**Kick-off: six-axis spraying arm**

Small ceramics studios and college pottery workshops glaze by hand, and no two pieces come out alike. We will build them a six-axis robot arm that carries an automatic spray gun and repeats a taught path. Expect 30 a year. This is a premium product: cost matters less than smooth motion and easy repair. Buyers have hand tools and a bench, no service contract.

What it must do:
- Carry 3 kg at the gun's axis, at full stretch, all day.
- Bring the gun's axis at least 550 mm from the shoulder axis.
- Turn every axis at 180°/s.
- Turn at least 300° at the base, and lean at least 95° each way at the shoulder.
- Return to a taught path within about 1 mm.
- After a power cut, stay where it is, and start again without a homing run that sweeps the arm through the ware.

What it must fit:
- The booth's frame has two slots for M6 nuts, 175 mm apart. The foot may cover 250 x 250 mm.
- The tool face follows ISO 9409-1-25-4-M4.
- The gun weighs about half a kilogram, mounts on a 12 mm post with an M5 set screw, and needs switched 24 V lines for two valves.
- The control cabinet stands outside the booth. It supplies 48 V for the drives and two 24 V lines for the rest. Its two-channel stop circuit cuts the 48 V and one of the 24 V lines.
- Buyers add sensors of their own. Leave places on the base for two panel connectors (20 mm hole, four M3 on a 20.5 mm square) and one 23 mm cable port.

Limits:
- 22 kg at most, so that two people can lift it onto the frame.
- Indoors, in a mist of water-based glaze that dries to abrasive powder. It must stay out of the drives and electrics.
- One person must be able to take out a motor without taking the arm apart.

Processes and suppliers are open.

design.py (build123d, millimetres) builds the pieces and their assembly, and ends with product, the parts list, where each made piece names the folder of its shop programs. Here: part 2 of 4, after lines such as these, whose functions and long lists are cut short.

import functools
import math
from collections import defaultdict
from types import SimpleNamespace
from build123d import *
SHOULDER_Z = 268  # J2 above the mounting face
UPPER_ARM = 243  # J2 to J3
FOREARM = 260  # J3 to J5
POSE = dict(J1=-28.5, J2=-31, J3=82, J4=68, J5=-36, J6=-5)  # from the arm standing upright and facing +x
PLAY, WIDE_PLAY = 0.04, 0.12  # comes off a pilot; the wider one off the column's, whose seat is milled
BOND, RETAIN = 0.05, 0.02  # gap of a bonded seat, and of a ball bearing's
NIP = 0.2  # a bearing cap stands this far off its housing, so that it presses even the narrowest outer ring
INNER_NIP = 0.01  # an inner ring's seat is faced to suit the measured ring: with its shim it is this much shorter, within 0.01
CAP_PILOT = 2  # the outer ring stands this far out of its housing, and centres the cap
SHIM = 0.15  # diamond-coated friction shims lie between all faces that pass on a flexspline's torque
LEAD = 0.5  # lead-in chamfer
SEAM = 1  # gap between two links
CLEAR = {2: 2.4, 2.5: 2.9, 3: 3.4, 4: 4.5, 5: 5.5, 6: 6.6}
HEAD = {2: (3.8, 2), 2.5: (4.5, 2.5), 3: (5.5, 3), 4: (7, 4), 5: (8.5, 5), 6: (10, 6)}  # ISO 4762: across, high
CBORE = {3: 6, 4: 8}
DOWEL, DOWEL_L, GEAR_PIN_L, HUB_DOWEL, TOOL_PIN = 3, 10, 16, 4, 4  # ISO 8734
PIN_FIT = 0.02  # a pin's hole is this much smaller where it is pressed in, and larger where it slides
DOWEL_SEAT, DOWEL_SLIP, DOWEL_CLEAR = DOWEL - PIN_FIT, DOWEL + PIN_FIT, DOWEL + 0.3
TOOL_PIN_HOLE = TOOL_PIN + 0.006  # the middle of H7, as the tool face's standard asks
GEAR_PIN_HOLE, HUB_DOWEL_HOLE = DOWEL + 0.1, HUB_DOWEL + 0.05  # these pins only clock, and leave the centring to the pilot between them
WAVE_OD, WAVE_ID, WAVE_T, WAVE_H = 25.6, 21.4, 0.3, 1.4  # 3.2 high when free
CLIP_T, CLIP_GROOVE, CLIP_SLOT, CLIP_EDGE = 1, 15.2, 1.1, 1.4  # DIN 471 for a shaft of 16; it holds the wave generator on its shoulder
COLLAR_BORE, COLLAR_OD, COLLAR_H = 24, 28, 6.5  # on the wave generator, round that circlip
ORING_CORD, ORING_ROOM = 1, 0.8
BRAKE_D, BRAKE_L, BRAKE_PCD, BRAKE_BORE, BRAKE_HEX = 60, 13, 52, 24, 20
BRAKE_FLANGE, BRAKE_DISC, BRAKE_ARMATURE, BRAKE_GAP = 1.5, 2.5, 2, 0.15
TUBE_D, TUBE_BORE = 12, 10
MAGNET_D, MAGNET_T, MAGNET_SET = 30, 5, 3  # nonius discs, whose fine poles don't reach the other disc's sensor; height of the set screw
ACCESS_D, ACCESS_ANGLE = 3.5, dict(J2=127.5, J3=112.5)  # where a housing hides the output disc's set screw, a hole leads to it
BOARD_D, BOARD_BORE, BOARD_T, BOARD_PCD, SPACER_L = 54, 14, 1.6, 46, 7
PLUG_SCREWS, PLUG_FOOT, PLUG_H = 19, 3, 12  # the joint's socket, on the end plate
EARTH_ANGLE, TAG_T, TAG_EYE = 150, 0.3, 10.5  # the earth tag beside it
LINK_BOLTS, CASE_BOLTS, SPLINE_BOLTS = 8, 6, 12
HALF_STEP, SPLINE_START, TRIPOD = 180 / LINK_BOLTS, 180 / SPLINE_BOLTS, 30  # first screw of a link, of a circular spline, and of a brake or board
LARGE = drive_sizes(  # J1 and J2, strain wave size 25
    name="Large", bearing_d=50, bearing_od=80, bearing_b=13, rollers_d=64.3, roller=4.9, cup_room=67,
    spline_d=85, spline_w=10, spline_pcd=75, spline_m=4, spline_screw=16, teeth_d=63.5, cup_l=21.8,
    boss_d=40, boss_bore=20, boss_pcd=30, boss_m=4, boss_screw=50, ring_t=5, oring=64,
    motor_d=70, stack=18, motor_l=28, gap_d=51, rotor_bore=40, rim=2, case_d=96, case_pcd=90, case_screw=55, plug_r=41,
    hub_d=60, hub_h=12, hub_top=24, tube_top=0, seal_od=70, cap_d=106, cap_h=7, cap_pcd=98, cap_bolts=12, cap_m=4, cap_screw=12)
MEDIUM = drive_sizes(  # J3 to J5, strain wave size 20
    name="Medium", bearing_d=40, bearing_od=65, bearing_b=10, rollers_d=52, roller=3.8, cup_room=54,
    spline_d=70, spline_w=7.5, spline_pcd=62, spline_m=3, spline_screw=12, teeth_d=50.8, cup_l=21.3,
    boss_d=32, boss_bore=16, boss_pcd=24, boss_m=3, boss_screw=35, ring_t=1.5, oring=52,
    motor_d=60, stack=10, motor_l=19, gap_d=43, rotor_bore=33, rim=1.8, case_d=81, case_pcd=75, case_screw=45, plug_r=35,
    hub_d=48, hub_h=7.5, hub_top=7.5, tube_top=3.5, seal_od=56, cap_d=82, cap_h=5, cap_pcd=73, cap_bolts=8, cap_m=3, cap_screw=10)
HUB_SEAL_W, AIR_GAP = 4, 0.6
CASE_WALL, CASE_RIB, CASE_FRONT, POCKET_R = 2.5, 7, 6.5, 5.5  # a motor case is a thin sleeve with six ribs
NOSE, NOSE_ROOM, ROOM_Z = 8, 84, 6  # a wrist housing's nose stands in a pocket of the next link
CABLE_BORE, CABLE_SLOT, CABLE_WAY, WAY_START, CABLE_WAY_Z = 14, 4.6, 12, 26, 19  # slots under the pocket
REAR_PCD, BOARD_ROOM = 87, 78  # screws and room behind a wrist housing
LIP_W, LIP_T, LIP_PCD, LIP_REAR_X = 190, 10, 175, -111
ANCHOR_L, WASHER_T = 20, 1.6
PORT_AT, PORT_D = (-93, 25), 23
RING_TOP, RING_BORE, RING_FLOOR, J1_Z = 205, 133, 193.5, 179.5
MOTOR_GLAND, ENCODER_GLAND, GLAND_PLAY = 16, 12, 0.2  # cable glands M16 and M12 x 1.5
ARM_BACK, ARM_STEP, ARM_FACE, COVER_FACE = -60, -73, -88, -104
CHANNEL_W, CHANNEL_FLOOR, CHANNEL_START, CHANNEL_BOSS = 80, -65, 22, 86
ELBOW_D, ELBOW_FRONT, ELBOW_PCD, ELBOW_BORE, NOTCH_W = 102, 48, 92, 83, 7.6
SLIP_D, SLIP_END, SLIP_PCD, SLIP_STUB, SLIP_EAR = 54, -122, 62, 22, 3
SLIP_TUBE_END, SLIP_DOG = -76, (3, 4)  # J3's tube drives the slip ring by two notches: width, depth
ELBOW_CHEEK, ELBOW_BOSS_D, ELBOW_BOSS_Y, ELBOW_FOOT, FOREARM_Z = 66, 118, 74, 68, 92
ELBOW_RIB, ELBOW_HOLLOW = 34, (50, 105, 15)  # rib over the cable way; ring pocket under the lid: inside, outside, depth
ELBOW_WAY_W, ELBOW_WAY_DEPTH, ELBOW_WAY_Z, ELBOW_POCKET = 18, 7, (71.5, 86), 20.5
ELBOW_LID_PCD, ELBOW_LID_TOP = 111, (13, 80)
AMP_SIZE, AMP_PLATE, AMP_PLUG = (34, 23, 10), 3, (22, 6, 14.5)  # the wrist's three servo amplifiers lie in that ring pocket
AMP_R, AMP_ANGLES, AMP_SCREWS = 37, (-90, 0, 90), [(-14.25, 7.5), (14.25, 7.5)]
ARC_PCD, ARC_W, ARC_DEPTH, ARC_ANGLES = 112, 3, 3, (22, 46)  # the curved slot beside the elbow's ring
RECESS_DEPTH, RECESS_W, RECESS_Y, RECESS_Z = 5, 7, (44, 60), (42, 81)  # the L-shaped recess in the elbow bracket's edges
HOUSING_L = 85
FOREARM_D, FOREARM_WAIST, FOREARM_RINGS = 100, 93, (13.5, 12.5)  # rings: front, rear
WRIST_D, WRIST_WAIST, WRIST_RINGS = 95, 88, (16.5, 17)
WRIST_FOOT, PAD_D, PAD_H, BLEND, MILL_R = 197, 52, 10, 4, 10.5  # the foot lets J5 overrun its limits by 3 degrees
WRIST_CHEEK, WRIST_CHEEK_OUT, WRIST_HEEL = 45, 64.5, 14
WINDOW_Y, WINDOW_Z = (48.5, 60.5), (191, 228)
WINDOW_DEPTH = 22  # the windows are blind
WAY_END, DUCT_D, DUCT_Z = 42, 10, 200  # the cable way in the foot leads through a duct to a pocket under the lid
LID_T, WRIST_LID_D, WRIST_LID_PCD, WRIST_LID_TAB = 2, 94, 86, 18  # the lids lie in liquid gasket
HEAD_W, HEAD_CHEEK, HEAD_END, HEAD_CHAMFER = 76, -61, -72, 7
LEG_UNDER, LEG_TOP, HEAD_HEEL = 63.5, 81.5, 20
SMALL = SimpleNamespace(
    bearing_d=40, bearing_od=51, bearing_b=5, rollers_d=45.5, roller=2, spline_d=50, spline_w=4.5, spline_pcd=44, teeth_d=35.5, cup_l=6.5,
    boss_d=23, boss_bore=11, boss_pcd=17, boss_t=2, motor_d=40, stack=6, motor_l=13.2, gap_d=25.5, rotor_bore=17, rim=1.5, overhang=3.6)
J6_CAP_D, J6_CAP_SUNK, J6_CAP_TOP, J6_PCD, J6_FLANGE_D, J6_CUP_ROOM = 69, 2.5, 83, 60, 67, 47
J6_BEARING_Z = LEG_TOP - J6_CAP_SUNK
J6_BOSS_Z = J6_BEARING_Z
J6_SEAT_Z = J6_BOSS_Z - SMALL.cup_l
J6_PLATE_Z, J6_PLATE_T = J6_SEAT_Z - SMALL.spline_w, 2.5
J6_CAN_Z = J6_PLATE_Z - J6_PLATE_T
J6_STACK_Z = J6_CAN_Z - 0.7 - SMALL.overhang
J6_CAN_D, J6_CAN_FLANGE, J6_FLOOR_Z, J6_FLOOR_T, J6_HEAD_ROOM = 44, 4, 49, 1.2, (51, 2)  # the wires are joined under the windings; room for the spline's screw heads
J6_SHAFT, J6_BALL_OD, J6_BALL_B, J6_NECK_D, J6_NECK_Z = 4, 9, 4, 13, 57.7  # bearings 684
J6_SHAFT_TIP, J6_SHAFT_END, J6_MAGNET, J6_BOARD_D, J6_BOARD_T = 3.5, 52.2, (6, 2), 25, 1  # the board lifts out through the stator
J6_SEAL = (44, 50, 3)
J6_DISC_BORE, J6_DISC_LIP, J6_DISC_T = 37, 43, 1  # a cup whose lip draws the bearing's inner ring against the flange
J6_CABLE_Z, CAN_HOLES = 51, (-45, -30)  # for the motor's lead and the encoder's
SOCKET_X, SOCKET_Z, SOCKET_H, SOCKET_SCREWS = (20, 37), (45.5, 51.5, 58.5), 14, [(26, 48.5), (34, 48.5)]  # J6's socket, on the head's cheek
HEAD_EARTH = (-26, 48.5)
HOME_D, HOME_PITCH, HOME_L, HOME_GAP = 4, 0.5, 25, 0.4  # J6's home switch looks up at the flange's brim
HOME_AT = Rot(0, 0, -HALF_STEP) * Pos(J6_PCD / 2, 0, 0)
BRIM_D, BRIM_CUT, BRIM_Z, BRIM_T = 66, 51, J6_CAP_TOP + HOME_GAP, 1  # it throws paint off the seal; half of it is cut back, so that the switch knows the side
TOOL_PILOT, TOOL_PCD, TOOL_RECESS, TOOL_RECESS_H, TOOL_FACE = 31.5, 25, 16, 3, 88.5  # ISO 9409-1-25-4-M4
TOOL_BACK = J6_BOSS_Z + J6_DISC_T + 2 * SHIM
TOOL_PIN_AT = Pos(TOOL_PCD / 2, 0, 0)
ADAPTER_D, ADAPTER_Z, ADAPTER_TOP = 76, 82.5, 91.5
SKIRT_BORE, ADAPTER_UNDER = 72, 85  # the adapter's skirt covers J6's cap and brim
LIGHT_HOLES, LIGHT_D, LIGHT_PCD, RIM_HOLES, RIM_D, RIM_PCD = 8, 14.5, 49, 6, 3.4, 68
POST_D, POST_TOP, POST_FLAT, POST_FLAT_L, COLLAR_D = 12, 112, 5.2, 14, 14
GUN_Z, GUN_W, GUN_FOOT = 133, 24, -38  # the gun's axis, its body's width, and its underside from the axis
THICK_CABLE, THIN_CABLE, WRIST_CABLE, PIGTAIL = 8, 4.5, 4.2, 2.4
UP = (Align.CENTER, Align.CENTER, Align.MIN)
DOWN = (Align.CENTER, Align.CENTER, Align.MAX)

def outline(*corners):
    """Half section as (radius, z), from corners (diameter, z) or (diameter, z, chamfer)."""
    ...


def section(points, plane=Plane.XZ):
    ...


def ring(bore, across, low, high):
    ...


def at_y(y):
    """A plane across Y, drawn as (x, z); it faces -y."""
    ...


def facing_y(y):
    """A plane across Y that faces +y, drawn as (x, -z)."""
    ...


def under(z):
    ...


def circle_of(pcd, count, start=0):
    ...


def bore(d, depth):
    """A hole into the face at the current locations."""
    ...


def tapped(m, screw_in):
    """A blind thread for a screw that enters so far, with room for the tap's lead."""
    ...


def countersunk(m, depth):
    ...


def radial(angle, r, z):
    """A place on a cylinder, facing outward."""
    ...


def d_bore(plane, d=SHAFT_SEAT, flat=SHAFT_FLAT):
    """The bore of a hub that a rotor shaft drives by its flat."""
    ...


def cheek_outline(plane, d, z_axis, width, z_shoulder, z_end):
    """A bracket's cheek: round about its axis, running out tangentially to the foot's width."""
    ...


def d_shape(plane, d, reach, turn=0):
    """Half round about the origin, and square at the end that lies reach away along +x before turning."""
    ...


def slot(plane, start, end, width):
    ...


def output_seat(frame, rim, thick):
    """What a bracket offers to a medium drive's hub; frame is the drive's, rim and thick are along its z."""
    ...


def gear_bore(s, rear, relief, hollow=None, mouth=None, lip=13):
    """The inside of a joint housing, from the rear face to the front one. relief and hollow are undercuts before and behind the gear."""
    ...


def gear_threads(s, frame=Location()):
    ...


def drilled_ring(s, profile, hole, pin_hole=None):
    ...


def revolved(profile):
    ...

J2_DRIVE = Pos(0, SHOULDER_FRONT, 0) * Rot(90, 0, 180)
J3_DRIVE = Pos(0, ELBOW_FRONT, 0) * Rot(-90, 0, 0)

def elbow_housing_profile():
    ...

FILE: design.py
def waisted_profile(across, waist, rings):
    end, step = -NOSE - HOUSING_L, (across - waist) / 2
    front, rear = -NOSE - rings[0], end + rings[1]
    return outline(*gear_bore(MEDIUM, end, waist - 5, waist - 5), (MEDIUM.cap_d, -CAP_PILOT, 0.3), (MEDIUM.cap_d, -NOSE), (across, -NOSE, LEAD), (across, front), (waist, front - step),
                   (waist, rear + step), (across, rear), (across, end, LEAD))


def joint_housing(profile, pcd, m, screw_in, start):
    with BuildPart() as part:
        revolve(section(profile), Axis.Z)
        gear_threads(MEDIUM)
        with Locations(under(min(z for r, z in profile))):
            with PolarLocations(pcd / 2, LINK_BOLTS, start):
                tapped(m, screw_in)
            with PolarLocations(pcd / 2, 2, start - HALF_STEP):
                bore(DOWEL_SEAT, DOWEL_L / 2)
    return part.part


def forearm_housing_profile():
    return waisted_profile(FOREARM_D, FOREARM_WAIST, FOREARM_RINGS)


def wrist_housing_profile():
    return waisted_profile(WRIST_D, WRIST_WAIST, WRIST_RINGS)


def make_elbow_housing():
    with BuildPart() as part:
        add(joint_housing(elbow_housing_profile(), ELBOW_PCD, 4, 7, 0))
        with Locations(radial(ACCESS_ANGLE["J3"], ELBOW_D / 2, MEDIUM.z_access)):
            bore(ACCESS_D, (ELBOW_D - ELBOW_BORE) / 2 + 1)
    return part.part


def make_forearm_housing():
    return joint_housing(forearm_housing_profile(), REAR_PCD, 3, 6, HALF_STEP)


def make_wrist_housing():
    return joint_housing(wrist_housing_profile(), REAR_PCD, 3, 6.5, HALF_STEP)


# ================================================================ elbow bracket, from J3 along z
ELBOW_INNER = ELBOW_FRONT + SEAM
J4_Z = FOREARM_Z + HOUSING_L + NOSE
ELBOW_LID_SCREWS = [*circle_of(ELBOW_LID_PCD, 3, -90), (-ELBOW_LID_TOP[0], ELBOW_LID_TOP[1]), ELBOW_LID_TOP]
AMP_SEATS = [facing_y(ELBOW_BOSS_Y - ELBOW_HOLLOW[2]).location * Rot(0, 0, angle) * Pos(0, AMP_R, 0) for angle in AMP_ANGLES]


def keyhole(plane, inset=0):
    """The elbow bracket's boss with the rib that runs up from it."""
    with BuildSketch(plane) as sketch:
        Circle(ELBOW_BOSS_D / 2 - inset)
        Rectangle(ELBOW_RIB - 2 * inset, FOREARM_Z - inset, align=(Align.CENTER, Align.MIN))
        fillet([v for v in sketch.vertices() if 0 < v.Y < ELBOW_FOOT and abs(v.X) < ELBOW_RIB], MILL_R + inset)
    return sketch.sketch


def make_elbow_bracket():
    with BuildPart() as part:
        extrude(keyhole(at_y(ELBOW_BOSS_Y)), ELBOW_BOSS_Y - ELBOW_INNER)
        with BuildSketch(at_y(ELBOW_CHEEK)) as cheek:
            Circle(ELBOW_BOSS_D / 2)
            Rectangle(FOREARM_D, FOREARM_Z, align=(Align.CENTER, Align.MIN))
            fillet([v for v in cheek.vertices() if 1 < v.Y < ELBOW_FOOT], MILL_R)
        extrude(amount=ELBOW_CHEEK - ELBOW_INNER)
        extrude(d_shape(Plane.XY.offset(ELBOW_FOOT), FOREARM_D, ELBOW_CHEEK, 90), FOREARM_Z - ELBOW_FOOT)
        with BuildSketch(at_y(ELBOW_BOSS_Y)):
            Circle(ELBOW_HOLLOW[1] / 2)
            Circle(ELBOW_HOLLOW[0] / 2, mode=Mode.SUBTRACT)
        extrude(amount=ELBOW_HOLLOW[2], mode=Mode.SUBTRACT)
        extrude(slot(at_y(ELBOW_BOSS_Y), (0, -AMP_R), (0, ELBOW_WAY_Z[0] + 3), ELBOW_WAY_W), ELBOW_WAY_DEPTH, mode=Mode.SUBTRACT)
        with Locations(*AMP_SEATS):
            with Locations(*AMP_SCREWS):
                tapped(2.5, 5)
        with BuildSketch(at_y(ELBOW_BOSS_Y)):  # cable way into the foot
            with Locations((0, sum(ELBOW_WAY_Z) / 2)):
                RectangleRounded(ELBOW_WAY_W, ELBOW_WAY_Z[1] - ELBOW_WAY_Z[0], POCKET_R)
        extrude(amount=ELBOW_BOSS_Y - MEDIUM.plug_r, mode=Mode.SUBTRACT)
        output_seat(J3_DRIVE, SEAM, ELBOW_BOSS_Y - ELBOW_FRONT)
        with Locations((0, 0, FOREARM_Z)):
            bore(BOARD_ROOM, ELBOW_POCKET)
            with PolarLocations(REAR_PCD / 2, LINK_BOLTS, HALF_STEP):
                bore(CLEAR[3], FOREARM_Z - ELBOW_FOOT)
            with PolarLocations(REAR_PCD / 2, 2):
                bore(DOWEL_SLIP, DOWEL_L / 2 + 1)
        with Locations(facing_y(ELBOW_BOSS_Y)):
            with Locations(*[(x, -z) for x, z in ELBOW_LID_SCREWS]):
                tapped(3, 4)
        with BuildSketch(at_y(ELBOW_INNER)):
            for start, end in (ARC_ANGLES, [180 - angle for angle in ARC_ANGLES[::-1]]):
                SlotArc(Edge.make_circle(ARC_PCD / 2, start_angle=start, end_angle=end), ARC_W)
        extrude(amount=-ARC_DEPTH, mode=Mode.SUBTRACT)
        for side in (-1, 1):
            edge = Plane.YZ.offset(side * (FOREARM_D / 2 - RECESS_DEPTH))
            for end in ((RECESS_Y[1], RECESS_Z[0]), (RECESS_Y[0], RECESS_Z[1])):
                extrude(slot(edge, end, (RECESS_Y[1], RECESS_Z[1]), RECESS_W), side * 2 * RECESS_DEPTH, mode=Mode.SUBTRACT)
    return part.part


def make_elbow_lid():
    with BuildPart() as part:
        with BuildSketch():
            add(keyhole(Plane.XY, LEAD))
            fillet(vertices().group_by(Axis.Y)[-1], 3)
            with Locations(*ELBOW_LID_SCREWS):
                Circle(CLEAR[3] / 2, mode=Mode.SUBTRACT)
        extrude(amount=LID_T)
    return part.part


# ================================================================ wrist bracket, along J4 from J3
WRIST_UNDER = FOREARM_Z + HOUSING_L + SEAM
J5_Y = WRIST_CHEEK - HOUSING_L - NOSE
J5_DRIVE = Pos(0, J5_Y, 0) * Rot(90, 0, 0)
WRIST_GRIP = 14  # under the heads of the wrist housing's screws


def make_wrist_bracket():
    top = WRIST_FOOT + PAD_H
    with BuildPart() as part:
        extrude(cheek_outline(at_y(WRIST_CHEEK_OUT), WRIST_D, FOREARM, FOREARM_D, top, WRIST_UNDER), WRIST_CHEEK_OUT - WRIST_CHEEK)
        extrude(d_shape(Plane.XY.offset(WRIST_UNDER), FOREARM_D, WRIST_CHEEK_OUT, 90), top - WRIST_UNDER)
        fillet(part.edges().filter_by(Axis.X).group_by(Axis.Z)[0].sort_by(Axis.Y)[-1], WRIST_HEEL)
        with BuildPart(mode=Mode.SUBTRACT) as floor:  # the foot's top, round a pad that runs into the cheek
            with BuildSketch(Plane.XY.offset(WRIST_FOOT)):
                with Locations((0, WRIST_CHEEK)):
                    Rectangle(FOREARM_D + 30, FOREARM_D + 20, align=(Align.CENTER, Align.MAX))
                add(d_shape(Plane.XY, PAD_D, WRIST_CHEEK, 90), mode=Mode.SUBTRACT)
                fillet(vertices().group_by(Axis.Y)[-1].sort_by(Axis.X)[1:3], MILL_R)
            extrude(amount=PAD_H)
            fillet(floor.edges().group_by(Axis.Z)[0], BLEND)
        output_seat(Pos(0, 0, J4_Z), WRIST_UNDER - J4_Z, top - J4_Z)
        way = Plane.XY.offset(J4_Z + CABLE_WAY_Z)
        extrude(slot(way, (0, 0), (0, WAY_START), CABLE_SLOT), -CABLE_WAY_Z - NOSE, mode=Mode.SUBTRACT)
        extrude(slot(way, (0, WAY_START), (0, WAY_END), CABLE_WAY), -CABLE_WAY_Z - NOSE, mode=Mode.SUBTRACT)
        extrude(slot(at_y(WRIST_CHEEK_OUT), (0, DUCT_Z), (0, FOREARM), CABLE_WAY), WRIST_CHEEK_OUT - WINDOW_Y[0], mode=Mode.SUBTRACT)
        for side in (-1, 1):
            with BuildSketch(Plane.YZ.offset(side * FOREARM_D / 2)):  # a window in each edge of the cheek
                with Locations((sum(WINDOW_Y) / 2, sum(WINDOW_Z) / 2)):
                    RectangleRounded(WINDOW_Y[1] - WINDOW_Y[0], WINDOW_Z[1] - WINDOW_Z[0], 3)
            extrude(amount=-side * WINDOW_DEPTH, mode=Mode.SUBTRACT)
        with Locations(facing_y(WRIST_CHEEK_OUT)):
            with Locations((0, -DUCT_Z)):  # silicone stops it round the cables
                bore(DUCT_D, WRIST_CHEEK_OUT - WAY_END)
            with Locations((0, -FOREARM)):
                thick = WRIST_CHEEK_OUT - WRIST_CHEEK
                bore(BOARD_ROOM, thick)
                with PolarLocations(REAR_PCD / 2, LINK_BOLTS, HALF_STEP):
                    bore(CLEAR[3], thick)
                    bore(CBORE[3], thick - WRIST_GRIP)
                with PolarLocations(REAR_PCD / 2, 2):
                    bore(DOWEL_SLIP, thick)
                with PolarLocations(WRIST_LID_PCD / 2, 4, 45):
                    tapped(3, 4)
    return part.part


def make_wrist_lid():
    with BuildPart() as part:
        with BuildSketch():
            Circle(WRIST_LID_D / 2)
            SlotCenterPoint((0, (FOREARM - DUCT_Z) / 2), (0, FOREARM - DUCT_Z - 1), WRIST_LID_TAB)
            fillet([v for v in vertices() if WRIST_LID_D / 2 - 2 < v.Y < WRIST_LID_D / 2], 5)
            with PolarLocations(WRIST_LID_PCD / 2, 4, 45):
                Circle(CLEAR[3] / 2, mode=Mode.SUBTRACT)
        extrude(amount=LID_T)
    return part.part


# ================================================================ wrist head, from J5 along J6
HEAD_INNER = WRIST_CHEEK - HOUSING_L - SEAM
HEAD_WAY_END, HEAD_WAY_STEP, HEAD_WAY_Z, HEAD_WAY_RISE = 48, 38, 13, 2.5  # the slot for J6's cable, shallower beyond the boss


def make_wrist_head():
    with BuildPart() as part:
        with BuildSketch(Plane.YZ) as side:
            with BuildLine():
                Polyline((HEAD_CHEEK, 0), (HEAD_INNER, 0), (HEAD_INNER, LEG_UNDER), (HEAD_W, LEG_UNDER), (HEAD_W, LEG_TOP), (HEAD_CHEEK, LEG_TOP), close=True)
            make_face()
            fillet(side.vertices().sort_by_distance((HEAD_CHEEK, LEG_TOP, 0))[0], HEAD_HEEL)
            fillet(side.vertices().sort_by_distance((HEAD_INNER, LEG_UNDER, 0))[0], BLEND)
        extrude(amount=HEAD_W / 2, both=True)
        extrude(d_shape(Plane.XY, HEAD_W, -HEAD_END, -90), LEG_TOP, mode=Mode.INTERSECT)
        with Locations(at_y(0)):
            add(revolved(outline((0, -HEAD_INNER), (WRIST_D, -HEAD_INNER), (WRIST_D, -HEAD_END, HEAD_CHAMFER), (0, -HEAD_END))))
        with BuildPart():  # the boss blends into the cheek
            with BuildSketch(Plane.XY):
                with Locations((WRIST_D / 2, HEAD_CHEEK)):
                    Rectangle(BLEND, BLEND, align=(Align.MIN, Align.MAX))
                    with Locations((BLEND, -BLEND)):
                        Circle(BLEND, mode=Mode.SUBTRACT)
            revolve(axis=Axis.Y)
            Box(HEAD_W, 4 * HEAD_W, LEG_TOP, align=UP, mode=Mode.INTERSECT)
        output_seat(J5_DRIVE, J5_Y - HEAD_INNER, J5_Y - HEAD_END)
        floor = J5_Y - HEAD_WAY_Z
        extrude(slot(at_y(floor), (0, 0), (0, WAY_START), CABLE_SLOT), floor - HEAD_INNER, mode=Mode.SUBTRACT)
        for y, end in ((floor, HEAD_WAY_STEP), (floor + HEAD_WAY_RISE, HEAD_WAY_END)):
            extrude(slot(at_y(y), (0, WAY_START), (0, end), CABLE_WAY), y - HEAD_INNER, mode=Mode.SUBTRACT)
        with Locations(facing_y(HEAD_INNER)):
            with Locations(*[(x, -z) for x, z in SOCKET_SCREWS]):
                tapped(2.5, 5)
            with Locations((HEAD_EARTH[0], -HEAD_EARTH[1])):
                tapped(3, 6)
        revolve(section(j6_bore_profile()), Axis.Z, mode=Mode.SUBTRACT)
        with Locations((0, 0, J6_BEARING_Z)):
            with PolarLocations(J6_PCD / 2, 8):  # in turn for the bearing cap and for the motor
                bore(3, J6_BEARING_Z - J6_PLATE_Z)
            with Locations(HOME_AT):
                bore(CLEAR[HOME_D], J6_BEARING_Z - J6_PLATE_Z)
    return part.part


def j6_bore_profile():
    low = J6_BEARING_Z - SMALL.bearing_b
    return outline((0, LEG_UNDER), (J6_FLANGE_D, LEG_UNDER), (J6_FLANGE_D, J6_PLATE_Z), (SMALL.spline_d, J6_PLATE_Z, LEAD), (SMALL.spline_d, J6_SEAT_Z), (J6_CUP_ROOM, J6_SEAT_Z), (J6_CUP_ROOM, low),
                   (SMALL.bearing_od, low), (SMALL.bearing_od, J6_BEARING_Z, LEAD), (J6_CAP_D, J6_BEARING_Z), (J6_CAP_D, LEG_TOP, LEAD), (J6_CAP_D + 2, LEG_TOP), (J6_CAP_D + 2, LEG_TOP + 1), (0, LEG_TOP + 1))


# ================================================================ J6, in the head's coordinates
def tool_flange_profile():
    pilot, floor, brim = J6_BOSS_Z - 1.5, TOOL_FACE - TOOL_RECESS_H, BRIM_Z + BRIM_T
    return outline((0, pilot), (SMALL.boss_bore - PLAY, pilot, 0.3), (SMALL.boss_bore - PLAY, TOOL_BACK), (SMALL.bearing_d, TOOL_BACK), (SMALL.bearing_d, J6_BEARING_Z),
                   (J6_SEAL[0], J6_BEARING_Z, LEAD), (J6_SEAL[0], BRIM_Z), (BRIM_D, BRIM_Z), (BRIM_D, brim), (TOOL_PILOT - PLAY, brim), (TOOL_PILOT - PLAY, TOOL_FACE, LEAD),
                   (TOOL_RECESS, TOOL_FACE, 0.3), (TOOL_RECESS, floor), (0, floor))


def make_tool_flange():
    with BuildPart() as part:
        revolve(section(tool_flange_profile()), Axis.Z)
        with BuildSketch(Plane.XY.offset(BRIM_Z)) as cut:  # its edge passes the home switch at J6's zero
            Rectangle(BRIM_D + 10, BRIM_D, -HALF_STEP, align=(Align.CENTER, Align.MAX))
            Circle(BRIM_CUT / 2, mode=Mode.SUBTRACT)
            fillet([v for v in cut.vertices() if math.hypot(v.X, v.Y) < BRIM_D / 2], 2.2)
        extrude(amount=BRIM_T, mode=Mode.SUBTRACT)
        with Locations((0, 0, TOOL_FACE)):  # the clamp disc closes these from behind
            with PolarLocations(TOOL_PCD / 2, 4, 45):
                bore(4, TOOL_FACE - TOOL_BACK)
            with Locations(TOOL_PIN_AT):
                bore(TOOL_PIN_HOLE, TOOL_FACE - TOOL_BACK)
        with Locations(under(TOOL_BACK)):
            with PolarLocations(SMALL.boss_pcd / 2, LINK_BOLTS, HALF_STEP):
                tapped(2.5, 6 - SMALL.boss_t - TOOL_BACK + J6_BOSS_Z)
    return part.part


def small_clamp_disc_profile():
    lip, floor, seat = J6_BEARING_Z - SMALL.bearing_b, J6_BOSS_Z + SHIM, SMALL.bearing_d - 0.01
    top = floor + J6_DISC_T - INNER_NIP
    return outline((J6_DISC_BORE, lip - J6_DISC_T), (J6_DISC_LIP, lip - J6_DISC_T), (J6_DISC_LIP, lip), (seat, lip), (seat, top, 0.3), (SMALL.boss_bore, top, 0.3),
                   (SMALL.boss_bore, floor), (J6_DISC_BORE, floor))


def make_small_clamp_disc():
    return drilled_ring(SMALL, small_clamp_disc_profile(), CLEAR[2.5])


def small_bearing_cap_profile():
    lip = J6_CAP_TOP - J6_SEAL[2]
    return outline((J6_CUP_ROOM, J6_BEARING_Z), (SMALL.bearing_od, J6_BEARING_Z), (SMALL.bearing_od, J6_BEARING_Z + NIP), (J6_CAP_D - 0.1, J6_BEARING_Z + NIP, 0.3),
                   (J6_CAP_D - 0.1, J6_CAP_TOP, 0.3), (J6_SEAL[1], J6_CAP_TOP, 0.3), (J6_SEAL[1], lip), (J6_CUP_ROOM, lip))


def make_small_bearing_cap():
    with BuildPart() as part:
        revolve(section(small_bearing_cap_profile()), Axis.Z)
        with Locations((0, 0, J6_CAP_TOP)):
            with PolarLocations(J6_PCD / 2, 4):
                countersunk(3, J6_CAP_TOP - J6_BEARING_Z)
            with Locations(HOME_AT):
                bore(CLEAR[HOME_D], J6_CAP_TOP - J6_BEARING_Z)
    return part.part


def small_motor_plate_profile():
    low, high, seat = J6_NECK_Z + J6_BALL_B, J6_PLATE_Z - 0.5 - J6_BALL_B, J6_BALL_OD + RETAIN
    return outline((seat, J6_NECK_Z, 0.3), (J6_NECK_D, J6_NECK_Z, 0.3), (J6_NECK_D, J6_CAN_Z), (J6_FLANGE_D - PLAY, J6_CAN_Z), (J6_FLANGE_D - PLAY, J6_PLATE_Z, LEAD),
                   (SMALL.teeth_d + 1.5, J6_PLATE_Z), (SMALL.teeth_d + 1.5, J6_PLATE_Z - 0.5), (seat, J6_PLATE_Z - 0.5, 0.3), (seat, high), (J6_BALL_OD - 1.5, high), (J6_BALL_OD - 1.5, low), (seat, low))


def make_small_motor_plate():
    with BuildPart() as part:
        revolve(section(small_motor_plate_profile()), Axis.Z)
        with Locations((0, 0, J6_PLATE_Z)):
            with PolarLocations(J6_PCD / 2, 4, 45):
                bore(CLEAR[3], J6_PLATE_T)
            with PolarLocations(SMALL.spline_pcd / 2, 6):  # the head centres the spline; these screws float
                bore(CLEAR[3], J6_PLATE_T)
            with Locations(HOME_AT):
                bore(CLEAR[HOME_D], J6_PLATE_T)
    return part.part


def small_motor_can_profile():
    seat, flange, room, step = J6_STACK_Z - SMALL.stack, J6_CAN_Z - J6_CAN_FLANGE, SMALL.motor_d - 1.6, J6_CAN_Z - J6_HEAD_ROOM[1]
    return outline((0, J6_FLOOR_Z - J6_FLOOR_T), (J6_CAN_D, J6_FLOOR_Z - J6_FLOOR_T, 1), (J6_CAN_D, flange), (J6_FLANGE_D - PLAY, flange, 0.3), (J6_FLANGE_D - PLAY, J6_CAN_Z, LEAD),
                   (J6_HEAD_ROOM[0], J6_CAN_Z), (J6_HEAD_ROOM[0], step), (SMALL.motor_d + BOND, step, LEAD), (SMALL.motor_d + BOND, seat), (room, seat), (room, J6_FLOOR_Z), (0, J6_FLOOR_Z))


def make_small_motor_can():
    with BuildPart() as part:
        revolve(section(small_motor_can_profile()), Axis.Z)
        with Locations((0, 0, J6_CAN_Z)):
            with PolarLocations(J6_PCD / 2, 4, 45):
                bore(CLEAR[3], J6_CAN_FLANGE)
            with Locations(HOME_AT):
                bore(HOME_D, J6_CAN_FLANGE)
        with Locations(*[radial(angle, J6_CAN_D / 2, J6_CABLE_Z) for angle in CAN_HOLES]):
            bore(ACCESS_D, 4)
    return part.part


J6_JOURNAL, J6_JOURNAL_END, J6_TIP_SEAT = J6_SHAFT - RETAIN, J6_PLATE_Z + 0.3, J6_SHAFT_TIP + 0.012  # both ground; the bearings are bonded
J6_FLAT = 1.25  # drives the wave generator, which is pressed up to the step with retaining compound


def small_rotor_shaft_profile(stock=0):
    """stock: left on the diameter of the ground seats."""
    hub_top, seat, journal, tip = J6_NECK_Z - 0.5, SMALL.rotor_bore - BOND, J6_JOURNAL + stock, J6_TIP_SEAT + stock
    return outline((0, J6_SHAFT_END + J6_MAGNET[1]), (J6_MAGNET[0] + BOND, J6_SHAFT_END + J6_MAGNET[1]), (J6_MAGNET[0] + BOND, J6_SHAFT_END), (seat, J6_SHAFT_END, 0.3),
                   (seat, hub_top, 0.3), (5.4, hub_top), (5.4, J6_NECK_Z), (journal, J6_NECK_Z), (journal, J6_JOURNAL_END), (tip, J6_JOURNAL_END), (tip, J6_SEAT_Z, 0.3), (0, J6_SEAT_Z))


def make_small_rotor_shaft():
    with BuildPart() as part:
        revolve(section(small_rotor_shaft_profile()), Axis.Z)
        flat = [(J6_FLAT, J6_JOURNAL_END), (J6_SHAFT, J6_JOURNAL_END), (J6_SHAFT, J6_SEAT_Z), (J6_FLAT - LEAD, J6_SEAT_Z), (J6_FLAT, J6_SEAT_Z - LEAD)]
        extrude(section(flat), J6_SHAFT / 2, both=True, mode=Mode.SUBTRACT)
    return part.part


def make_small_encoder_board():
    with BuildPart() as part:
        Cylinder(J6_BOARD_D / 2, J6_BOARD_T, align=UP)
    return part.part


def gun_adapter_profile():
    seat = GUN_Z + GUN_FOOT
    return outline((0, TOOL_FACE), (TOOL_PILOT, TOOL_FACE), (TOOL_PILOT, ADAPTER_UNDER, 0.3), (SKIRT_BORE, ADAPTER_UNDER), (SKIRT_BORE, ADAPTER_Z, 0.3), (ADAPTER_D, ADAPTER_Z, 0.3),
                   (ADAPTER_D, ADAPTER_TOP, LEAD), (COLLAR_D, ADAPTER_TOP), (COLLAR_D, seat), (POST_D - PLAY, seat), (POST_D - PLAY, POST_TOP, 1), (0, POST_TOP))


def make_gun_adapter():
    with BuildPart() as part:
        revolve(section(gun_adapter_profile()), Axis.Z)
        with Locations((0, 0, ADAPTER_TOP)):
            with PolarLocations(LIGHT_PCD / 2, LIGHT_HOLES):
                bore(LIGHT_D, ADAPTER_TOP - ADAPTER_Z)
            with PolarLocations(RIM_PCD / 2, RIM_HOLES, 7.5):
                bore(RIM_D, ADAPTER_TOP - ADAPTER_Z)
            with PolarLocations(TOOL_PCD / 2, 4, 45):
                countersunk(4, ADAPTER_TOP - TOOL_FACE)
            with Locations(TOOL_PIN_AT):
                bore(TOOL_PIN - PIN_FIT, ADAPTER_TOP - TOOL_FACE)
        with Locations((0, POST_FLAT, POST_TOP)):  # flat for the gun's set screw
            Box(POST_D, 2, POST_FLAT_L, align=(Align.CENTER, Align.MIN, Align.MAX), mode=Mode.SUBTRACT)
    return part.part


# ================================================================ bought parts
@functools.cache
def cap_screw(m, length):
    across, high = HEAD[m]
    with BuildPart() as part:
        revolve(section(outline((0, -length), (m, -length, 0.12 * m), (m, 0), (across, 0), (across, high, 0.08 * m), (0, high))), Axis.Z)
        with BuildSketch(Plane.XY.offset(high)):
            RegularPolygon({2.5: 2, 3: 2.5, 4: 3, 5: 4, 6: 5}[m] / 2, 6, major_radius=False)
        extrude(amount=-0.55 * high, mode=Mode.SUBTRACT)
    return part.part


@functools.cache
def low_screw(kind, m, length):
    """A countersunk, button head or set screw."""
    head = {"ISO10642": [(m, -0.62 * m), (2.24 * m, 0)], "ISO7380": [(m, 0), (1.9 * m, 0), (1.9 * m, 0.1 * m), (1.5 * m, 0.38 * m), (0.8 * m, 0.55 * m)], "ISO4026": [(m, 0)]}[kind]
    with BuildPart() as part:
        revolve(section(outline((0, -length), (m, -length, 0.12 * m), *head, (0, head[-1][1]))), Axis.Z)
        with BuildSketch(Plane.XY.offset(head[-1][1])):
            RegularPolygon((0.25 if kind == "ISO4026" else 0.32) * m, 6, major_radius=False)
        extrude(amount=-0.4 * m, mode=Mode.SUBTRACT)
    return part.part


def plain_ring(bore_d, across, high, low=0):
    with BuildPart() as part:
        revolve(ring(bore_d, across, low, low + high), Axis.Z)
    return part.part


def pin(d, length):
    return revolved(outline((0, 0), (d, 0, 0.3), (d, length, 0.3), (0, length)))


def roller_ring(s, outer):
    """A ring of a crossed roller bearing; the rollers are a ridge on the inner one"""
    p, h, b, across = s.rollers_d, 0.707 * s.roller, s.bearing_b, s.bearing_od
    mid, edge = b / 2, 0.05 * b
    if outer:
        seam = [(across, 0.48 * b), (across - 0.8, 0.48 * b), (across - 0.8, 0.52 * b), (across, 0.52 * b)]
        return revolved(outline((p + 0.5, 0), (across, 0, edge), *seam, (across, b, edge), (p + 0.5, b), (p + 0.5, mid + h), (p + 0.5 + 2 * h, mid), (p + 0.5, mid - h)))
    return revolved(outline((s.bearing_d, 0, edge), (p - 0.5, 0), (p - 0.5, mid - h), (p, mid - h), (p + 2 * h, mid), (p, mid + h), (p - 0.5, mid + h), (p - 0.5, b), (s.bearing_d, b, edge)))


def ball_ring(bore_d, across, wide, outer):
    """A ring of a ball bearing; the balls are a bead on the inner one"""
    split, ball = bore_d + 0.32 * (across - bore_d), 0.2 * (across - bore_d)
    corners = [(split + 0.1, 0), (across, 0, 0.3), (across, wide, 0.3), (split + 0.1, wide)] if outer else [(bore_d, 0, 0.2), (split, 0), (split, wide), (bore_d, wide, 0.2)]
    with BuildPart() as part:
        revolve(section(outline(*corners)), Axis.Z)
        with Locations((0, 0, wide / 2)):
            Torus(split / 2, ball / 2 + 0.03 * outer, mode=Mode.SUBTRACT if outer else Mode.ADD)
    return part.part

def lip_seal(shaft, across, wide):
    """The lip and the open side face +z."""
    h = across - shaft
    shape = [(0.93, 0), (1, 0.1), (1, 0.9), (0.93, 1), (0.7, 1), (0.7, 0.3), (0.45, 0.3), (0.45, 0.9), (0.25, 0.95), (0, 0.72), (0.2, 0.3), (0.22, 0)]
    return revolved(outline(*[(shaft + a * h, b * wide) for a, b in shape]))


def o_ring(s):
    with BuildPart() as part:
        Torus((s.oring + ORING_CORD) / 2, ORING_CORD / 2)
    return part.part


def make_wave_washer():
    wave = (WAVE_H - WAVE_T) / 2
    edges = [Edge.make_spline([(x, y, wave + wave * math.cos(3 * math.atan2(y, x))) for x, y in circle_of(d, 36)], periodic=True) for d in (WAVE_ID, WAVE_OD)]
    with BuildPart() as part:
        extrude(Face.make_surface_from_curves(*edges), amount=WAVE_T, dir=(0, 0, 1))
    return part.part


def circular_spline(s):
    """Its seat lies on z = 0, like that of the set's two other parts; the fine teeth are smooth faces"""
    with BuildPart() as part:
        revolve(section(outline((1.002 * s.teeth_d, -s.spline_w), (s.spline_d, -s.spline_w, 0.4), (s.spline_d, 0, 0.4), (1.002 * s.teeth_d, 0))), Axis.Z)
        with PolarLocations(s.spline_pcd / 2, *((6, 0) if s is SMALL else (SPLINE_BOLTS, SPLINE_START))):
            Hole((3 if s is SMALL else s.spline_m + 0.5) / 2)
    return part.part


def flexspline(s):
    d, t, top = 0.993 * s.teeth_d, 0.012 * s.teeth_d, s.cup_l
    with BuildPart() as part:
        revolve(section(outline((s.boss_bore, top), (s.boss_d, top), (s.boss_d, top - t / 2), (d - t, top - t / 2, 3 * t), (d - t, t), (d, 0), (d, -s.spline_w), (d - 3 * t, -s.spline_w),
                                (d - 3 * t, top - 1.5 * t, 2.5 * t), (s.boss_d, top - 1.5 * t), (s.boss_d, top - s.boss_t), (s.boss_bore, top - s.boss_t))), Axis.Z)
        with PolarLocations(s.boss_pcd / 2, LINK_BOLTS, HALF_STEP):
            Hole((CLEAR[2.5] if s is SMALL else s.boss_m + 0.5) / 2)
        if s is not SMALL:
            with PolarLocations(s.boss_pcd / 2, 2):
                Hole(GEAR_PIN_HOLE / 2)
    return part.part


def friction_shim(s):
    profile = outline((s.boss_bore, 0), (s.boss_d, 0), (s.boss_d, SHIM), (s.boss_bore, SHIM))
    return drilled_ring(s, profile, CLEAR[2.5]) if s is SMALL else drilled_ring(s, profile, CLEAR[s.boss_m], DOWEL_CLEAR)


def wave_generator(s):
    """All sets are ordered with a D-shaped bore, those of J1 to J5 also with a collar on the cup's side and two pin holes in the boss; the oval is round"""
    low, race, ball = 0.3 - s.spline_w, 0.82 * s.teeth_d, 0.07 * s.teeth_d
    with BuildPart() as part:
        Cylinder(0.95 * s.teeth_d / 2, -low, align=DOWN)
        revolve(ring(race - 0.8 * ball, race + 0.8 * ball, low, low / 2), Axis.Z, mode=Mode.SUBTRACT)  # between the races of its thin bearing
        with Locations((0, 0, low / 2)):
            with PolarLocations(race / 2, 15):
                Cylinder(ball / 2, -low / 3, align=DOWN)
        if s is SMALL:
            extrude(d_bore(Plane.XY, J6_SHAFT_TIP, J6_FLAT), low, mode=Mode.SUBTRACT)
        else:
            revolve(ring(COLLAR_BORE, COLLAR_OD, 0, COLLAR_H), Axis.Z)
            extrude(d_bore(Plane.XY), low, mode=Mode.SUBTRACT)
    return part.part


def make_circlip():
    """Its gap lies over the shaft's flat."""
    inner, back, lug, gap = CLIP_GROOVE / 2, 2.2, 3.7, 3.3
    with BuildPart() as part:
        with BuildSketch():
            with Locations((-0.2 * back, 0)):
                Circle(inner + 0.8 * back)
            Rectangle(inner + lug, gap + 2 * lug, align=(Align.MIN, Align.CENTER))
            Circle(inner + lug, mode=Mode.INTERSECT)
            Circle(inner, mode=Mode.SUBTRACT)
            Rectangle(2 * inner, gap, align=(Align.MIN, Align.CENTER), mode=Mode.SUBTRACT)
            with Locations(*[(inner + 1.3, side * (gap + lug) / 2) for side in (-1, 1)]):
                Circle(0.85, mode=Mode.SUBTRACT)  # for the pliers
        extrude(amount=CLIP_T)
    return part.part


def magnet_disc(bore_d):
    """Its tracks lie on z = 0, and its hub above."""
    with BuildPart() as part:
        revolve(ring(bore_d, MAGNET_D, 0, MAGNET_T), Axis.Z)
        with Locations(radial(0, MAGNET_D / 2, MAGNET_SET)):
            bore(3, MAGNET_D / 2)
    return part.part


def stator_stack(s):
    """From z = 0 down; windings and rotor stand out at both its ends."""
    with BuildPart() as part:
        revolve(ring(s.gap_d, s.motor_d, -s.stack, 0), Axis.Z)
        with PolarLocations(s.gap_d / 2, 12 if s is SMALL else 18):
            Box(2.4, 1.2, s.stack, align=DOWN, mode=Mode.SUBTRACT)
    return part.part


def stator_windings(s):
    inner, outer, edge = s.gap_d + 2.6, s.motor_d - 2 * s.rim, 0.3 * s.overhang
    with BuildPart() as part:
        for root, tip in ((0, s.overhang), (-s.stack, -s.stack - s.overhang)):
            revolve(section(outline((inner, root), (outer, root), (outer, tip, edge), (inner, tip, edge))), Axis.Z)
    return part.part


def magnet_rotor(s):
    across = s.gap_d - 2 * AIR_GAP
    with BuildPart() as part:
        revolve(ring(s.rotor_bore, across, -s.stack - 2, 2), Axis.Z)
        with PolarLocations(across / 2, 14 if s is SMALL else 20):
            Box((across - s.rotor_bore) / 2, 0.5, 3 * s.stack, mode=Mode.SUBTRACT)
    return part.part


BRAKE_COIL = BRAKE_FLANGE + BRAKE_DISC + BRAKE_ARMATURE + BRAKE_GAP
BRAKE_GRIP, BRAKE_THREAD = 11, 5


def make_brake_body():
    """Bolts on at z = 0 and stands toward -z; drawn braked."""
    with BuildPart() as part:
        revolve(ring(BRAKE_BORE, BRAKE_D, -BRAKE_FLANGE, 0), Axis.Z)
        revolve(ring(BRAKE_BORE, BRAKE_D, -BRAKE_L, -BRAKE_COIL), Axis.Z)
        with PolarLocations(BRAKE_PCD / 2, 3, TRIPOD):
            Cylinder(2.5, BRAKE_L, align=DOWN)
            bore(3.2, BRAKE_L)
        with Locations(under(-BRAKE_L)):
            with PolarLocations(BRAKE_PCD / 2, 3, -TRIPOD):
                bore(CBORE[3], BRAKE_L - BRAKE_GRIP)
            with PolarLocations(BOARD_PCD / 2, 3, TRIPOD):
                bore(2.5, BRAKE_THREAD)
    return part.part


def make_brake_armature():
    with BuildPart() as part:
        revolve(ring(BRAKE_BORE, BRAKE_D - 1, -BRAKE_COIL + BRAKE_GAP, -BRAKE_FLANGE - BRAKE_DISC), Axis.Z)
        with PolarLocations(BRAKE_PCD / 2, 3, TRIPOD):
            Hole(2.6)
    return part.part


def make_brake_disc():
    """It floats on the hub's hexagon, so that both its linings come free."""
    with BuildPart() as part:
        with BuildSketch(Plane.XY.offset(-BRAKE_FLANGE)):
            Circle((BRAKE_PCD - 7) / 2)
            RegularPolygon(BRAKE_HEX / 2 + 0.03, 6, major_radius=False, mode=Mode.SUBTRACT)
        extrude(amount=-BRAKE_DISC)
    return part.part


def make_brake_hub():
    """It lies between the shaft's step and the rotor's magnet disc, whose distance from the sensor it sets."""
    top, end = MEDIUM.z_hub - MEDIUM.z_brake, MEDIUM.z_end + MAGNET_T - MEDIUM.z_brake
    with BuildPart() as part:
        revolve(ring(0, BRAKE_HEX - 0.5, end, top), Axis.Z)
        with BuildSketch(Plane.XY.offset(top)):
            RegularPolygon(BRAKE_HEX / 2, 6, major_radius=False)
        extrude(amount=-BRAKE_COIL)
        extrude(d_bore(Plane.XY), end, mode=Mode.SUBTRACT)
    return part.part


def make_joint_socket():
    with BuildPart() as part:
        Box(PLUG_SCREWS + 5, 6, PLUG_FOOT, align=DOWN)
        Box(13, 6, PLUG_H, align=DOWN)
        with Locations((0, -3, -PLUG_H)):
            Box(2, 1.6, PLUG_H - PLUG_FOOT, align=UP)  # key
        with GridLocations(PLUG_SCREWS, 1, 2, 1):
            bore(CLEAR[2.5], PLUG_FOOT)
    return part.part


def make_wrist_socket():
    """Drawn where it stands in the head, with its plugs in."""
    (x0, x1), (foot, low, high) = SOCKET_X, SOCKET_Z
    with BuildPart() as part:
        for z, tall in ((foot, PLUG_FOOT), (low, SOCKET_H)):
            with Locations((x0, HEAD_INNER, z)):
                Box(x1 - x0, tall, high - z, align=Align.MIN)
        with Locations(facing_y(HEAD_INNER + PLUG_FOOT)):
            with Locations(*[(x, -z) for x, z in SOCKET_SCREWS]):
                bore(CLEAR[2.5], PLUG_FOOT)
    return part.part


def make_earth_tag():
    with BuildPart() as part:
        with BuildSketch():
            Circle(2.75)
            SlotCenterPoint((TAG_EYE / 2, 0), (TAG_EYE, 0), 3)
            Circle(1.6, mode=Mode.SUBTRACT)
            with Locations((TAG_EYE, 0)):
                Circle(0.7, mode=Mode.SUBTRACT)
        extrude(amount=TAG_T)
    return part.part


def make_servo_amplifier():
    """Its heat plate lies on z = 0; the block on top is its keyed plug."""
    with BuildPart() as part:
        Box(*AMP_SIZE[:2], AMP_PLATE, align=UP)
        Box(AMP_SIZE[1], *AMP_SIZE[1:], align=UP)
        Box(*AMP_PLUG, align=UP)
        with Locations(*AMP_SCREWS):
            Hole(CLEAR[2.5] / 2)
    return part.part


def make_access_plug():
    return revolved(outline((0, -6), (ACCESS_D, -6, LEAD), (ACCESS_D, 0), (6, 0), (6, 1, LEAD), (0, 1)))


def make_port_plug():
    return revolved(outline((PORT_D - 4, -5), (PORT_D, -5, LEAD), (PORT_D, 0), (PORT_D + 4, 0), (PORT_D + 4, 1.5, LEAD), (0, 1.5), (0, 0), (PORT_D - 4, 0)))


def make_home_switch():
    """Its face lies on z = 0."""
    return revolved(outline((0, -HOME_L), (HOME_D, -HOME_L, 0.3), (HOME_D, 0, 0.3), (0, 0)))


GLAND_THREAD, GLAND_NUT = 10, 2.8
GLAND_SIZES = {MOTOR_GLAND: (18, 21, THICK_CABLE), ENCODER_GLAND: (14, 19, THIN_CABLE)}  # spanner, height, cable


def cable_gland(thread):
    """The wall's outer face lies on z = 0."""
    spanner, high, cable = GLAND_SIZES[thread]
    with BuildPart() as part:
        revolve(section(outline((0, -GLAND_THREAD), (thread, -GLAND_THREAD, 0.7), (thread, 6), (spanner - 0.6, 6), (spanner - 0.6, high - 3), (cable + 4, high), (0, high))), Axis.Z)
        for low, top in ((0, 4.5), (6, 12)):
            with BuildSketch(Plane.XY.offset(low)):
                RegularPolygon(spanner / 2, 6, major_radius=False)
            extrude(amount=top - low)
        Hole(cable / 2 + 0.1)
    return part.part


def make_cable_bush():
    wall = ARM_BACK - CHANNEL_FLOOR
    inside, neck = CABLE_WAY - 2.1, CABLE_WAY - 0.1
    with BuildPart() as part:
        revolve(section(outline((inside, -wall - 2), (neck - 0.6, -wall - 2), (CABLE_WAY + 0.7, -wall - 0.1), (neck, -wall - 0.1), (neck, 0), (CABLE_WAY + 2, 0), (CABLE_WAY + 2, 1.5, 0.4), (inside, 1.5, 0.6))), Axis.Z)
        with PolarLocations(CABLE_WAY / 2, 4, 45):  # slit into four barbed fingers
            Box(4, 1.2, wall + 2, align=DOWN, mode=Mode.SUBTRACT)
    return part.part


def gland_nut(thread):
    with BuildPart() as part:
        with BuildSketch():
            RegularPolygon((thread + 3) / 2, 6, major_radius=False)
            Circle(thread / 2, mode=Mode.SUBTRACT)
        extrude(amount=-GLAND_NUT)
    return part.part


def make_cable_tie():
    with BuildPart() as part:
        with BuildSketch():
            SlotCenterToCenter(THIN_CABLE + 0.2, THIN_CABLE + 2.2)
            with Locations((0, THIN_CABLE / 2)):
                Rectangle(4, 3.5, align=(Align.CENTER, Align.MIN))  # its head
            SlotCenterToCenter(THIN_CABLE + 0.2, THIN_CABLE + 0.2, mode=Mode.SUBTRACT)
        extrude(amount=1.25, both=True)
    return part.part


SLIP_L = CHANNEL_FLOOR - SLIP_END


def make_slip_ring_stator():
    with BuildPart() as part:
        revolve(section(outline((SLIP_STUB + 0.6, 0), (SLIP_D, 0), (SLIP_D, SLIP_L, 1), (TUBE_BORE, SLIP_L), (TUBE_BORE, SLIP_L - 3), (SLIP_STUB + 0.6, SLIP_L - 3))), Axis.Z)
        with PolarLocations(SLIP_PCD / 2 - 2, 3, 90):
            Box(12, 8, SLIP_EAR, align=UP)
        with PolarLocations(SLIP_PCD / 2, 3, 90):
            Hole(CLEAR[3] / 2)
    return part.part


def make_slip_ring_rotor():
    """It slides onto the tube, whose end is set 0.2 short of this seat when the tube is bonded."""
    seat = CHANNEL_FLOOR - SLIP_TUBE_END + 0.2
    with BuildPart() as part:
        revolve(section(outline((TUBE_D + 0.1, -6, LEAD), (SLIP_STUB, -6, LEAD), (SLIP_STUB, SLIP_L - 3.3), (TUBE_BORE, SLIP_L - 3.3), (TUBE_BORE, seat), (TUBE_D + 0.1, seat))), Axis.Z)
        with Locations((0, 0, seat)):
            with PolarLocations(TUBE_BORE / 2 + 1, 2):  # dogs
                Box(2, SLIP_DOG[0] - 0.1, SLIP_DOG[1], align=DOWN)
    return part.part


def make_terminal_plug():
    """Eight poles at 5.08 along y; the wires enter at -x."""
    with BuildPart() as part:
        Box(11, 41, 15, align=UP)
        with Locations((5.5, 0, 0)):
            Box(3, 30, 9, align=(Align.MIN, Align.CENTER, Align.MIN))
        with Locations((0, 0, 15)):
            with GridLocations(1, 5.08, 1, 8):
                bore(3.5, 3)
    return part.part


def make_lead_plug():
    with BuildPart() as part:
        Box(9, 6, 15, align=DOWN)
        with Locations((0, 3, -4)):
            Box(4, 4, 11, align=DOWN)  # latch
    return part.part


def make_connector_hood():
    """The insert faces -x; the cable to the cabinet leaves at -y."""
    with BuildPart() as part:
        Box(68, 120, 43, align=(Align.MIN, Align.CENTER, Align.MIN))
        fillet(part.edges().filter_by(Axis.Z).group_by(Axis.X)[-1], 14)
        chamfer(part.edges().filter_by(Axis.Z, reverse=True).filter_by(lambda e: e.center().X > 1), 3)
        with Locations(Pos(38, -60, 21.5) * Rot(90, 0, 0)):
            Cylinder(18, 8, align=UP)
        with Locations(*[Pos(8, y, 43) for y in (-25, 25)]):
            Cylinder(2.5, 5, align=UP)  # pegs for the locking levers
    return part.part


def make_connector_insert():
    with BuildPart() as part:
        with Locations((0, 0, 21.5)):
            Box(16, 104, 34, align=(Align.MAX, Align.CENTER, Align.CENTER))
        with Locations(Pos(-8, 0, 38.5)):
            with GridLocations(1, 6.7, 1, 12):
                bore(4, 4)  # terminal screws
    return part.part


def make_connector_gland():
    with BuildPart() as part:
        with BuildSketch():
            RegularPolygon(18, 6, major_radius=False)
        extrude(amount=18)
        revolve(section(outline((0, 18), (34, 18), (34, 30, 5), (0, 30))), Axis.Z)
    return part.part


# The gun lies along x about its own axis; the post goes up into its body.
ALONG_X = Rot(0, 90, 0)
GUN_REAR, GUN_BLOCK, GUN_GAP, GUN_FRONT, GUN_SET_Z = -27, 3, (19, 32), 64, -27
GUN_BARREL, GUN_RIB_D, GUN_RIB_L, GUN_RIB_W, GUN_PANEL = 35, 21, 60, 18, (8, 44, 0.8)
GUN_RIB, GUN_PORT = Pos(1, 0, 26.5) * Rot(0, 105, 0), (8, -26)  # the rib is the air duct to the cap
GUN_INLET, GUN_INLET_L = Pos(46, 0, -14) * Rot(0, 173, 0), 7  # the paint's nipple stands outside the adapter's rim, so that a union nut passes
GUN_HEEL, GUN_AIR, GUN_PILOT = -22, (-5.5, -30), (7.5, -26.5)  # the two air nipples at its rear; the pilot's lies behind the other


def make_gun_body():
    with BuildPart() as part:
        extrude(section([(GUN_HEEL, GUN_FOOT + 3), (GUN_HEEL + 3, GUN_FOOT), (14, GUN_FOOT), (GUN_GAP[0], -20), (GUN_GAP[0], 0), (GUN_HEEL, 0)]), GUN_W / 2, both=True)
        chamfer(part.edges().filter_by(Axis.X).group_by(Axis.Z)[0], 2.5)
        extrude(section([(GUN_GAP[1] + 2, 0), (GUN_GAP[1] + 2, -13), (GUN_GAP[1] + 6, -19), (54, -19), (58, -14), (58, 0)]), 9, both=True)  # the block that takes the paint's nipple
        extrude(section([(-8, -20), (8, -20), (17, -3), (17, 8), (9, 22), (-9, 22), (-17, 8), (-17, -3)], Plane.YZ.offset(GUN_BLOCK)), GUN_GAP[0] - GUN_BLOCK)
        with Locations(ALONG_X):
            add(revolved(outline((0, GUN_REAR), (GUN_BARREL, GUN_REAR, 1), (GUN_BARREL, GUN_BLOCK + 1, 1), (0, GUN_BLOCK + 1))))
            add(revolved(outline((0, GUN_GAP[1]), (30, GUN_GAP[1], 2), (32, 52), (36, 58), (36, GUN_FRONT, 1), (0, GUN_FRONT))))
        with Locations(GUN_RIB):
            add(revolved(outline((0, 0), (GUN_RIB_D, 0, 1.5), (GUN_RIB_D, GUN_RIB_L, 5), (0, GUN_RIB_L))))
            with Locations(*[Rot(0, 0, turn) * Pos(0, GUN_RIB_W / 2, GUN_RIB_L / 2 - 3) * Rot(-90, 0, 0) for turn in (0, 180)]):  # a flat on each side, with a sunk panel
                Box(GUN_RIB_D, GUN_RIB_L - 6, GUN_RIB_D - GUN_RIB_W, align=UP, mode=Mode.SUBTRACT)
                Box(*GUN_PANEL, align=DOWN, mode=Mode.SUBTRACT)
        with Locations(GUN_INLET):
            Cylinder(8, GUN_INLET_L, align=UP)
        with Locations(at_y(-GUN_W / 2 - 5) * Pos(*GUN_PORT)):
            Cylinder(10, 8, align=DOWN)
            bore(16, 9)
        with Locations(Pos(GUN_GAP[0], 0, 0) * ALONG_X):  # room for the packing nut
            Cylinder(12, GUN_GAP[1] - GUN_GAP[0], align=UP, mode=Mode.SUBTRACT)
        with Locations(under(GUN_FOOT)):
            bore(POST_D, POST_TOP - GUN_Z - GUN_FOOT + 1)
        with Locations(facing_y(GUN_W / 2) * Pos(0, -GUN_SET_Z)):
            bore(5, GUN_W / 2)
    return part.part


def knob(across, length, hex_af, neck, flutes=0):
    """A knob on a hexagon, standing on z = 0."""
    with BuildPart() as part:
        with BuildSketch():
            RegularPolygon(hex_af / 2, 6, major_radius=False)
        extrude(amount=neck * 0.6)
        revolve(section(outline((0, 0), (0.7 * across, 0), (0.7 * across, neck), (across, neck, 0.6), (across, neck + length, 1), (0, neck + length))), Axis.Z)
        if flutes:
            with Locations((0, 0, neck)):
                with PolarLocations(across / 2, flutes):
                    Cylinder(0.45, length, align=UP, mode=Mode.SUBTRACT)
    return part.part


def make_gun_needle_knob():
    return knob(30, 18, 32, 8)


def make_gun_pattern_knob():
    return knob(15, 9, 13, 7, flutes=12)


def make_gun_air_cap():
    with BuildPart() as part:
        revolve(section(outline((0, 0), (34, 0), (34, 2), (38, 2, 0.8), (38, 13, 2), (26, 15), (22, 18), (6, 19), (3, 21), (0, 21))), Axis.Z)
        with PolarLocations(23, 12, 15):  # flutes in its ring
            with Locations((0, 0, 4)):
                Cylinder(4.7, 10, align=UP, mode=Mode.SUBTRACT)
        for side in (-1, 1):  # horns that shape the fan
            extrude(section([(side * 6, 14), (side * 15, 14), (side * 13, 29), (side * 10, 29)], Plane.YZ), 3.5, both=True)
    return part.part


def make_gun_packing_nut():
    with BuildPart() as part:
        with BuildSketch():
            RegularPolygon(10, 6, major_radius=False)
        extrude(amount=GUN_GAP[1] - GUN_GAP[0])
    return part.part


def nipple(spanner, thread, passage):
    with BuildPart() as part:
        with BuildSketch():
            RegularPolygon(spanner / 2, 6, major_radius=False)
        extrude(amount=6)
        revolve(section(outline((0, 6), (thread, 6), (thread, 15, 1), (0, 15))), Axis.Z)
        with Locations((0, 0, 15)):
            bore(passage, 10)
    return part.part


def make_gun_nipple():
    return nipple(14, 13.2, 7)  # G1/4


def make_gun_pilot_nipple():
    return nipple(10, 9.7, 4)  # G1/8


# ================================================================ where everything goes
AT_BASE = Pos(0, 0, ANCHOR_L - WASHER_T - LIP_T)  # the mounting face; the screws that go into the frame reach down to z = 0
AT_J1 = AT_BASE * Rot(0, 0, POSE["J1"])
AT_SHOULDER = AT_J1 * Pos(0, 0, SHOULDER_Z)
AT_J2 = AT_SHOULDER * Rot(0, POSE["J2"], 0)
AT_ELBOW = AT_J2 * Pos(0, 0, UPPER_ARM)
AT_J3 = AT_ELBOW * Rot(0, POSE["J3"], 0)
AT_J4 = AT_J3 * Rot(0, 0, POSE["J4"])
AT_WRIST = AT_J4 * Pos(0, 0, FOREARM)
AT_J5 = AT_WRIST * Rot(0, POSE["J5"], 0)
AT_J6 = AT_J5 * Rot(0, 0, POSE["J6"])
AT_GUN = AT_J6 * Pos(0, 0, GUN_Z)
FLIP = Rot(180, 0, 0)
LINKS = ["base", "shoulder", "upper arm", "forearm", "wrist", "head", "tool"]
DRIVES = {  # size, the frame of the fixed side, the frame of the output side
    "J1": (LARGE, AT_BASE * Pos(0, 0, J1_Z) * Rot(0, 0, 90), AT_J1 * Pos(0, 0, J1_Z)),
    "J2": (LARGE, AT_SHOULDER * J2_DRIVE, AT_J2 * J2_DRIVE),
    "J3": (MEDIUM, AT_ELBOW * J3_DRIVE, AT_J3 * J3_DRIVE),
    "J4": (MEDIUM, AT_J3 * Pos(0, 0, J4_Z), AT_J4 * Pos(0, 0, J4_Z)),
    "J5": (MEDIUM, AT_WRIST * J5_DRIVE * Rot(0, 0, 180), AT_J5 * J5_DRIVE),
    "J6": (SMALL, AT_J5, AT_J6),
}
places, bodies, joins, cables, units = defaultdict(list), defaultdict(list), [], [], {}


def point(frame, x=0, y=0, z=0):
    return [round(v, 3) for v in (frame * Pos(x, y, z)).position]


def way(frame, x=0, y=0, z=1):
    return [round(v, 6) for v in ((frame * Pos(x, y, z)).position - frame.position).normalized()]


def put(piece, body, *frames):
    """Places copies of a piece on a body, and gives their names."""
    names = [f"{piece}-{len(places[piece]) + k + 1}" for k in range(len(frames))]
    places[piece] += frames
    bodies[body] += names
    return names


def around(frame, pcd, count, start, z, head=Location()):
    return [frame * Pos(x, y, z) * head for x, y in circle_of(pcd, count, start)]


def join(a, b, how):
    joins.extend([one, b[0], how] for one in a)


def step(names, direction=None, travel=60):
    return {"put": names, "from": direction, "travel": travel} if direction else {"put": names}


def group(name, steps, direction, travel):
    return [{"group": name, "steps": steps}, step(["@" + name], direction, travel)]


def links_of(joint):
    k = int(joint[1])
    return LINKS[k - 1], LINKS[k], joint + " rotor"
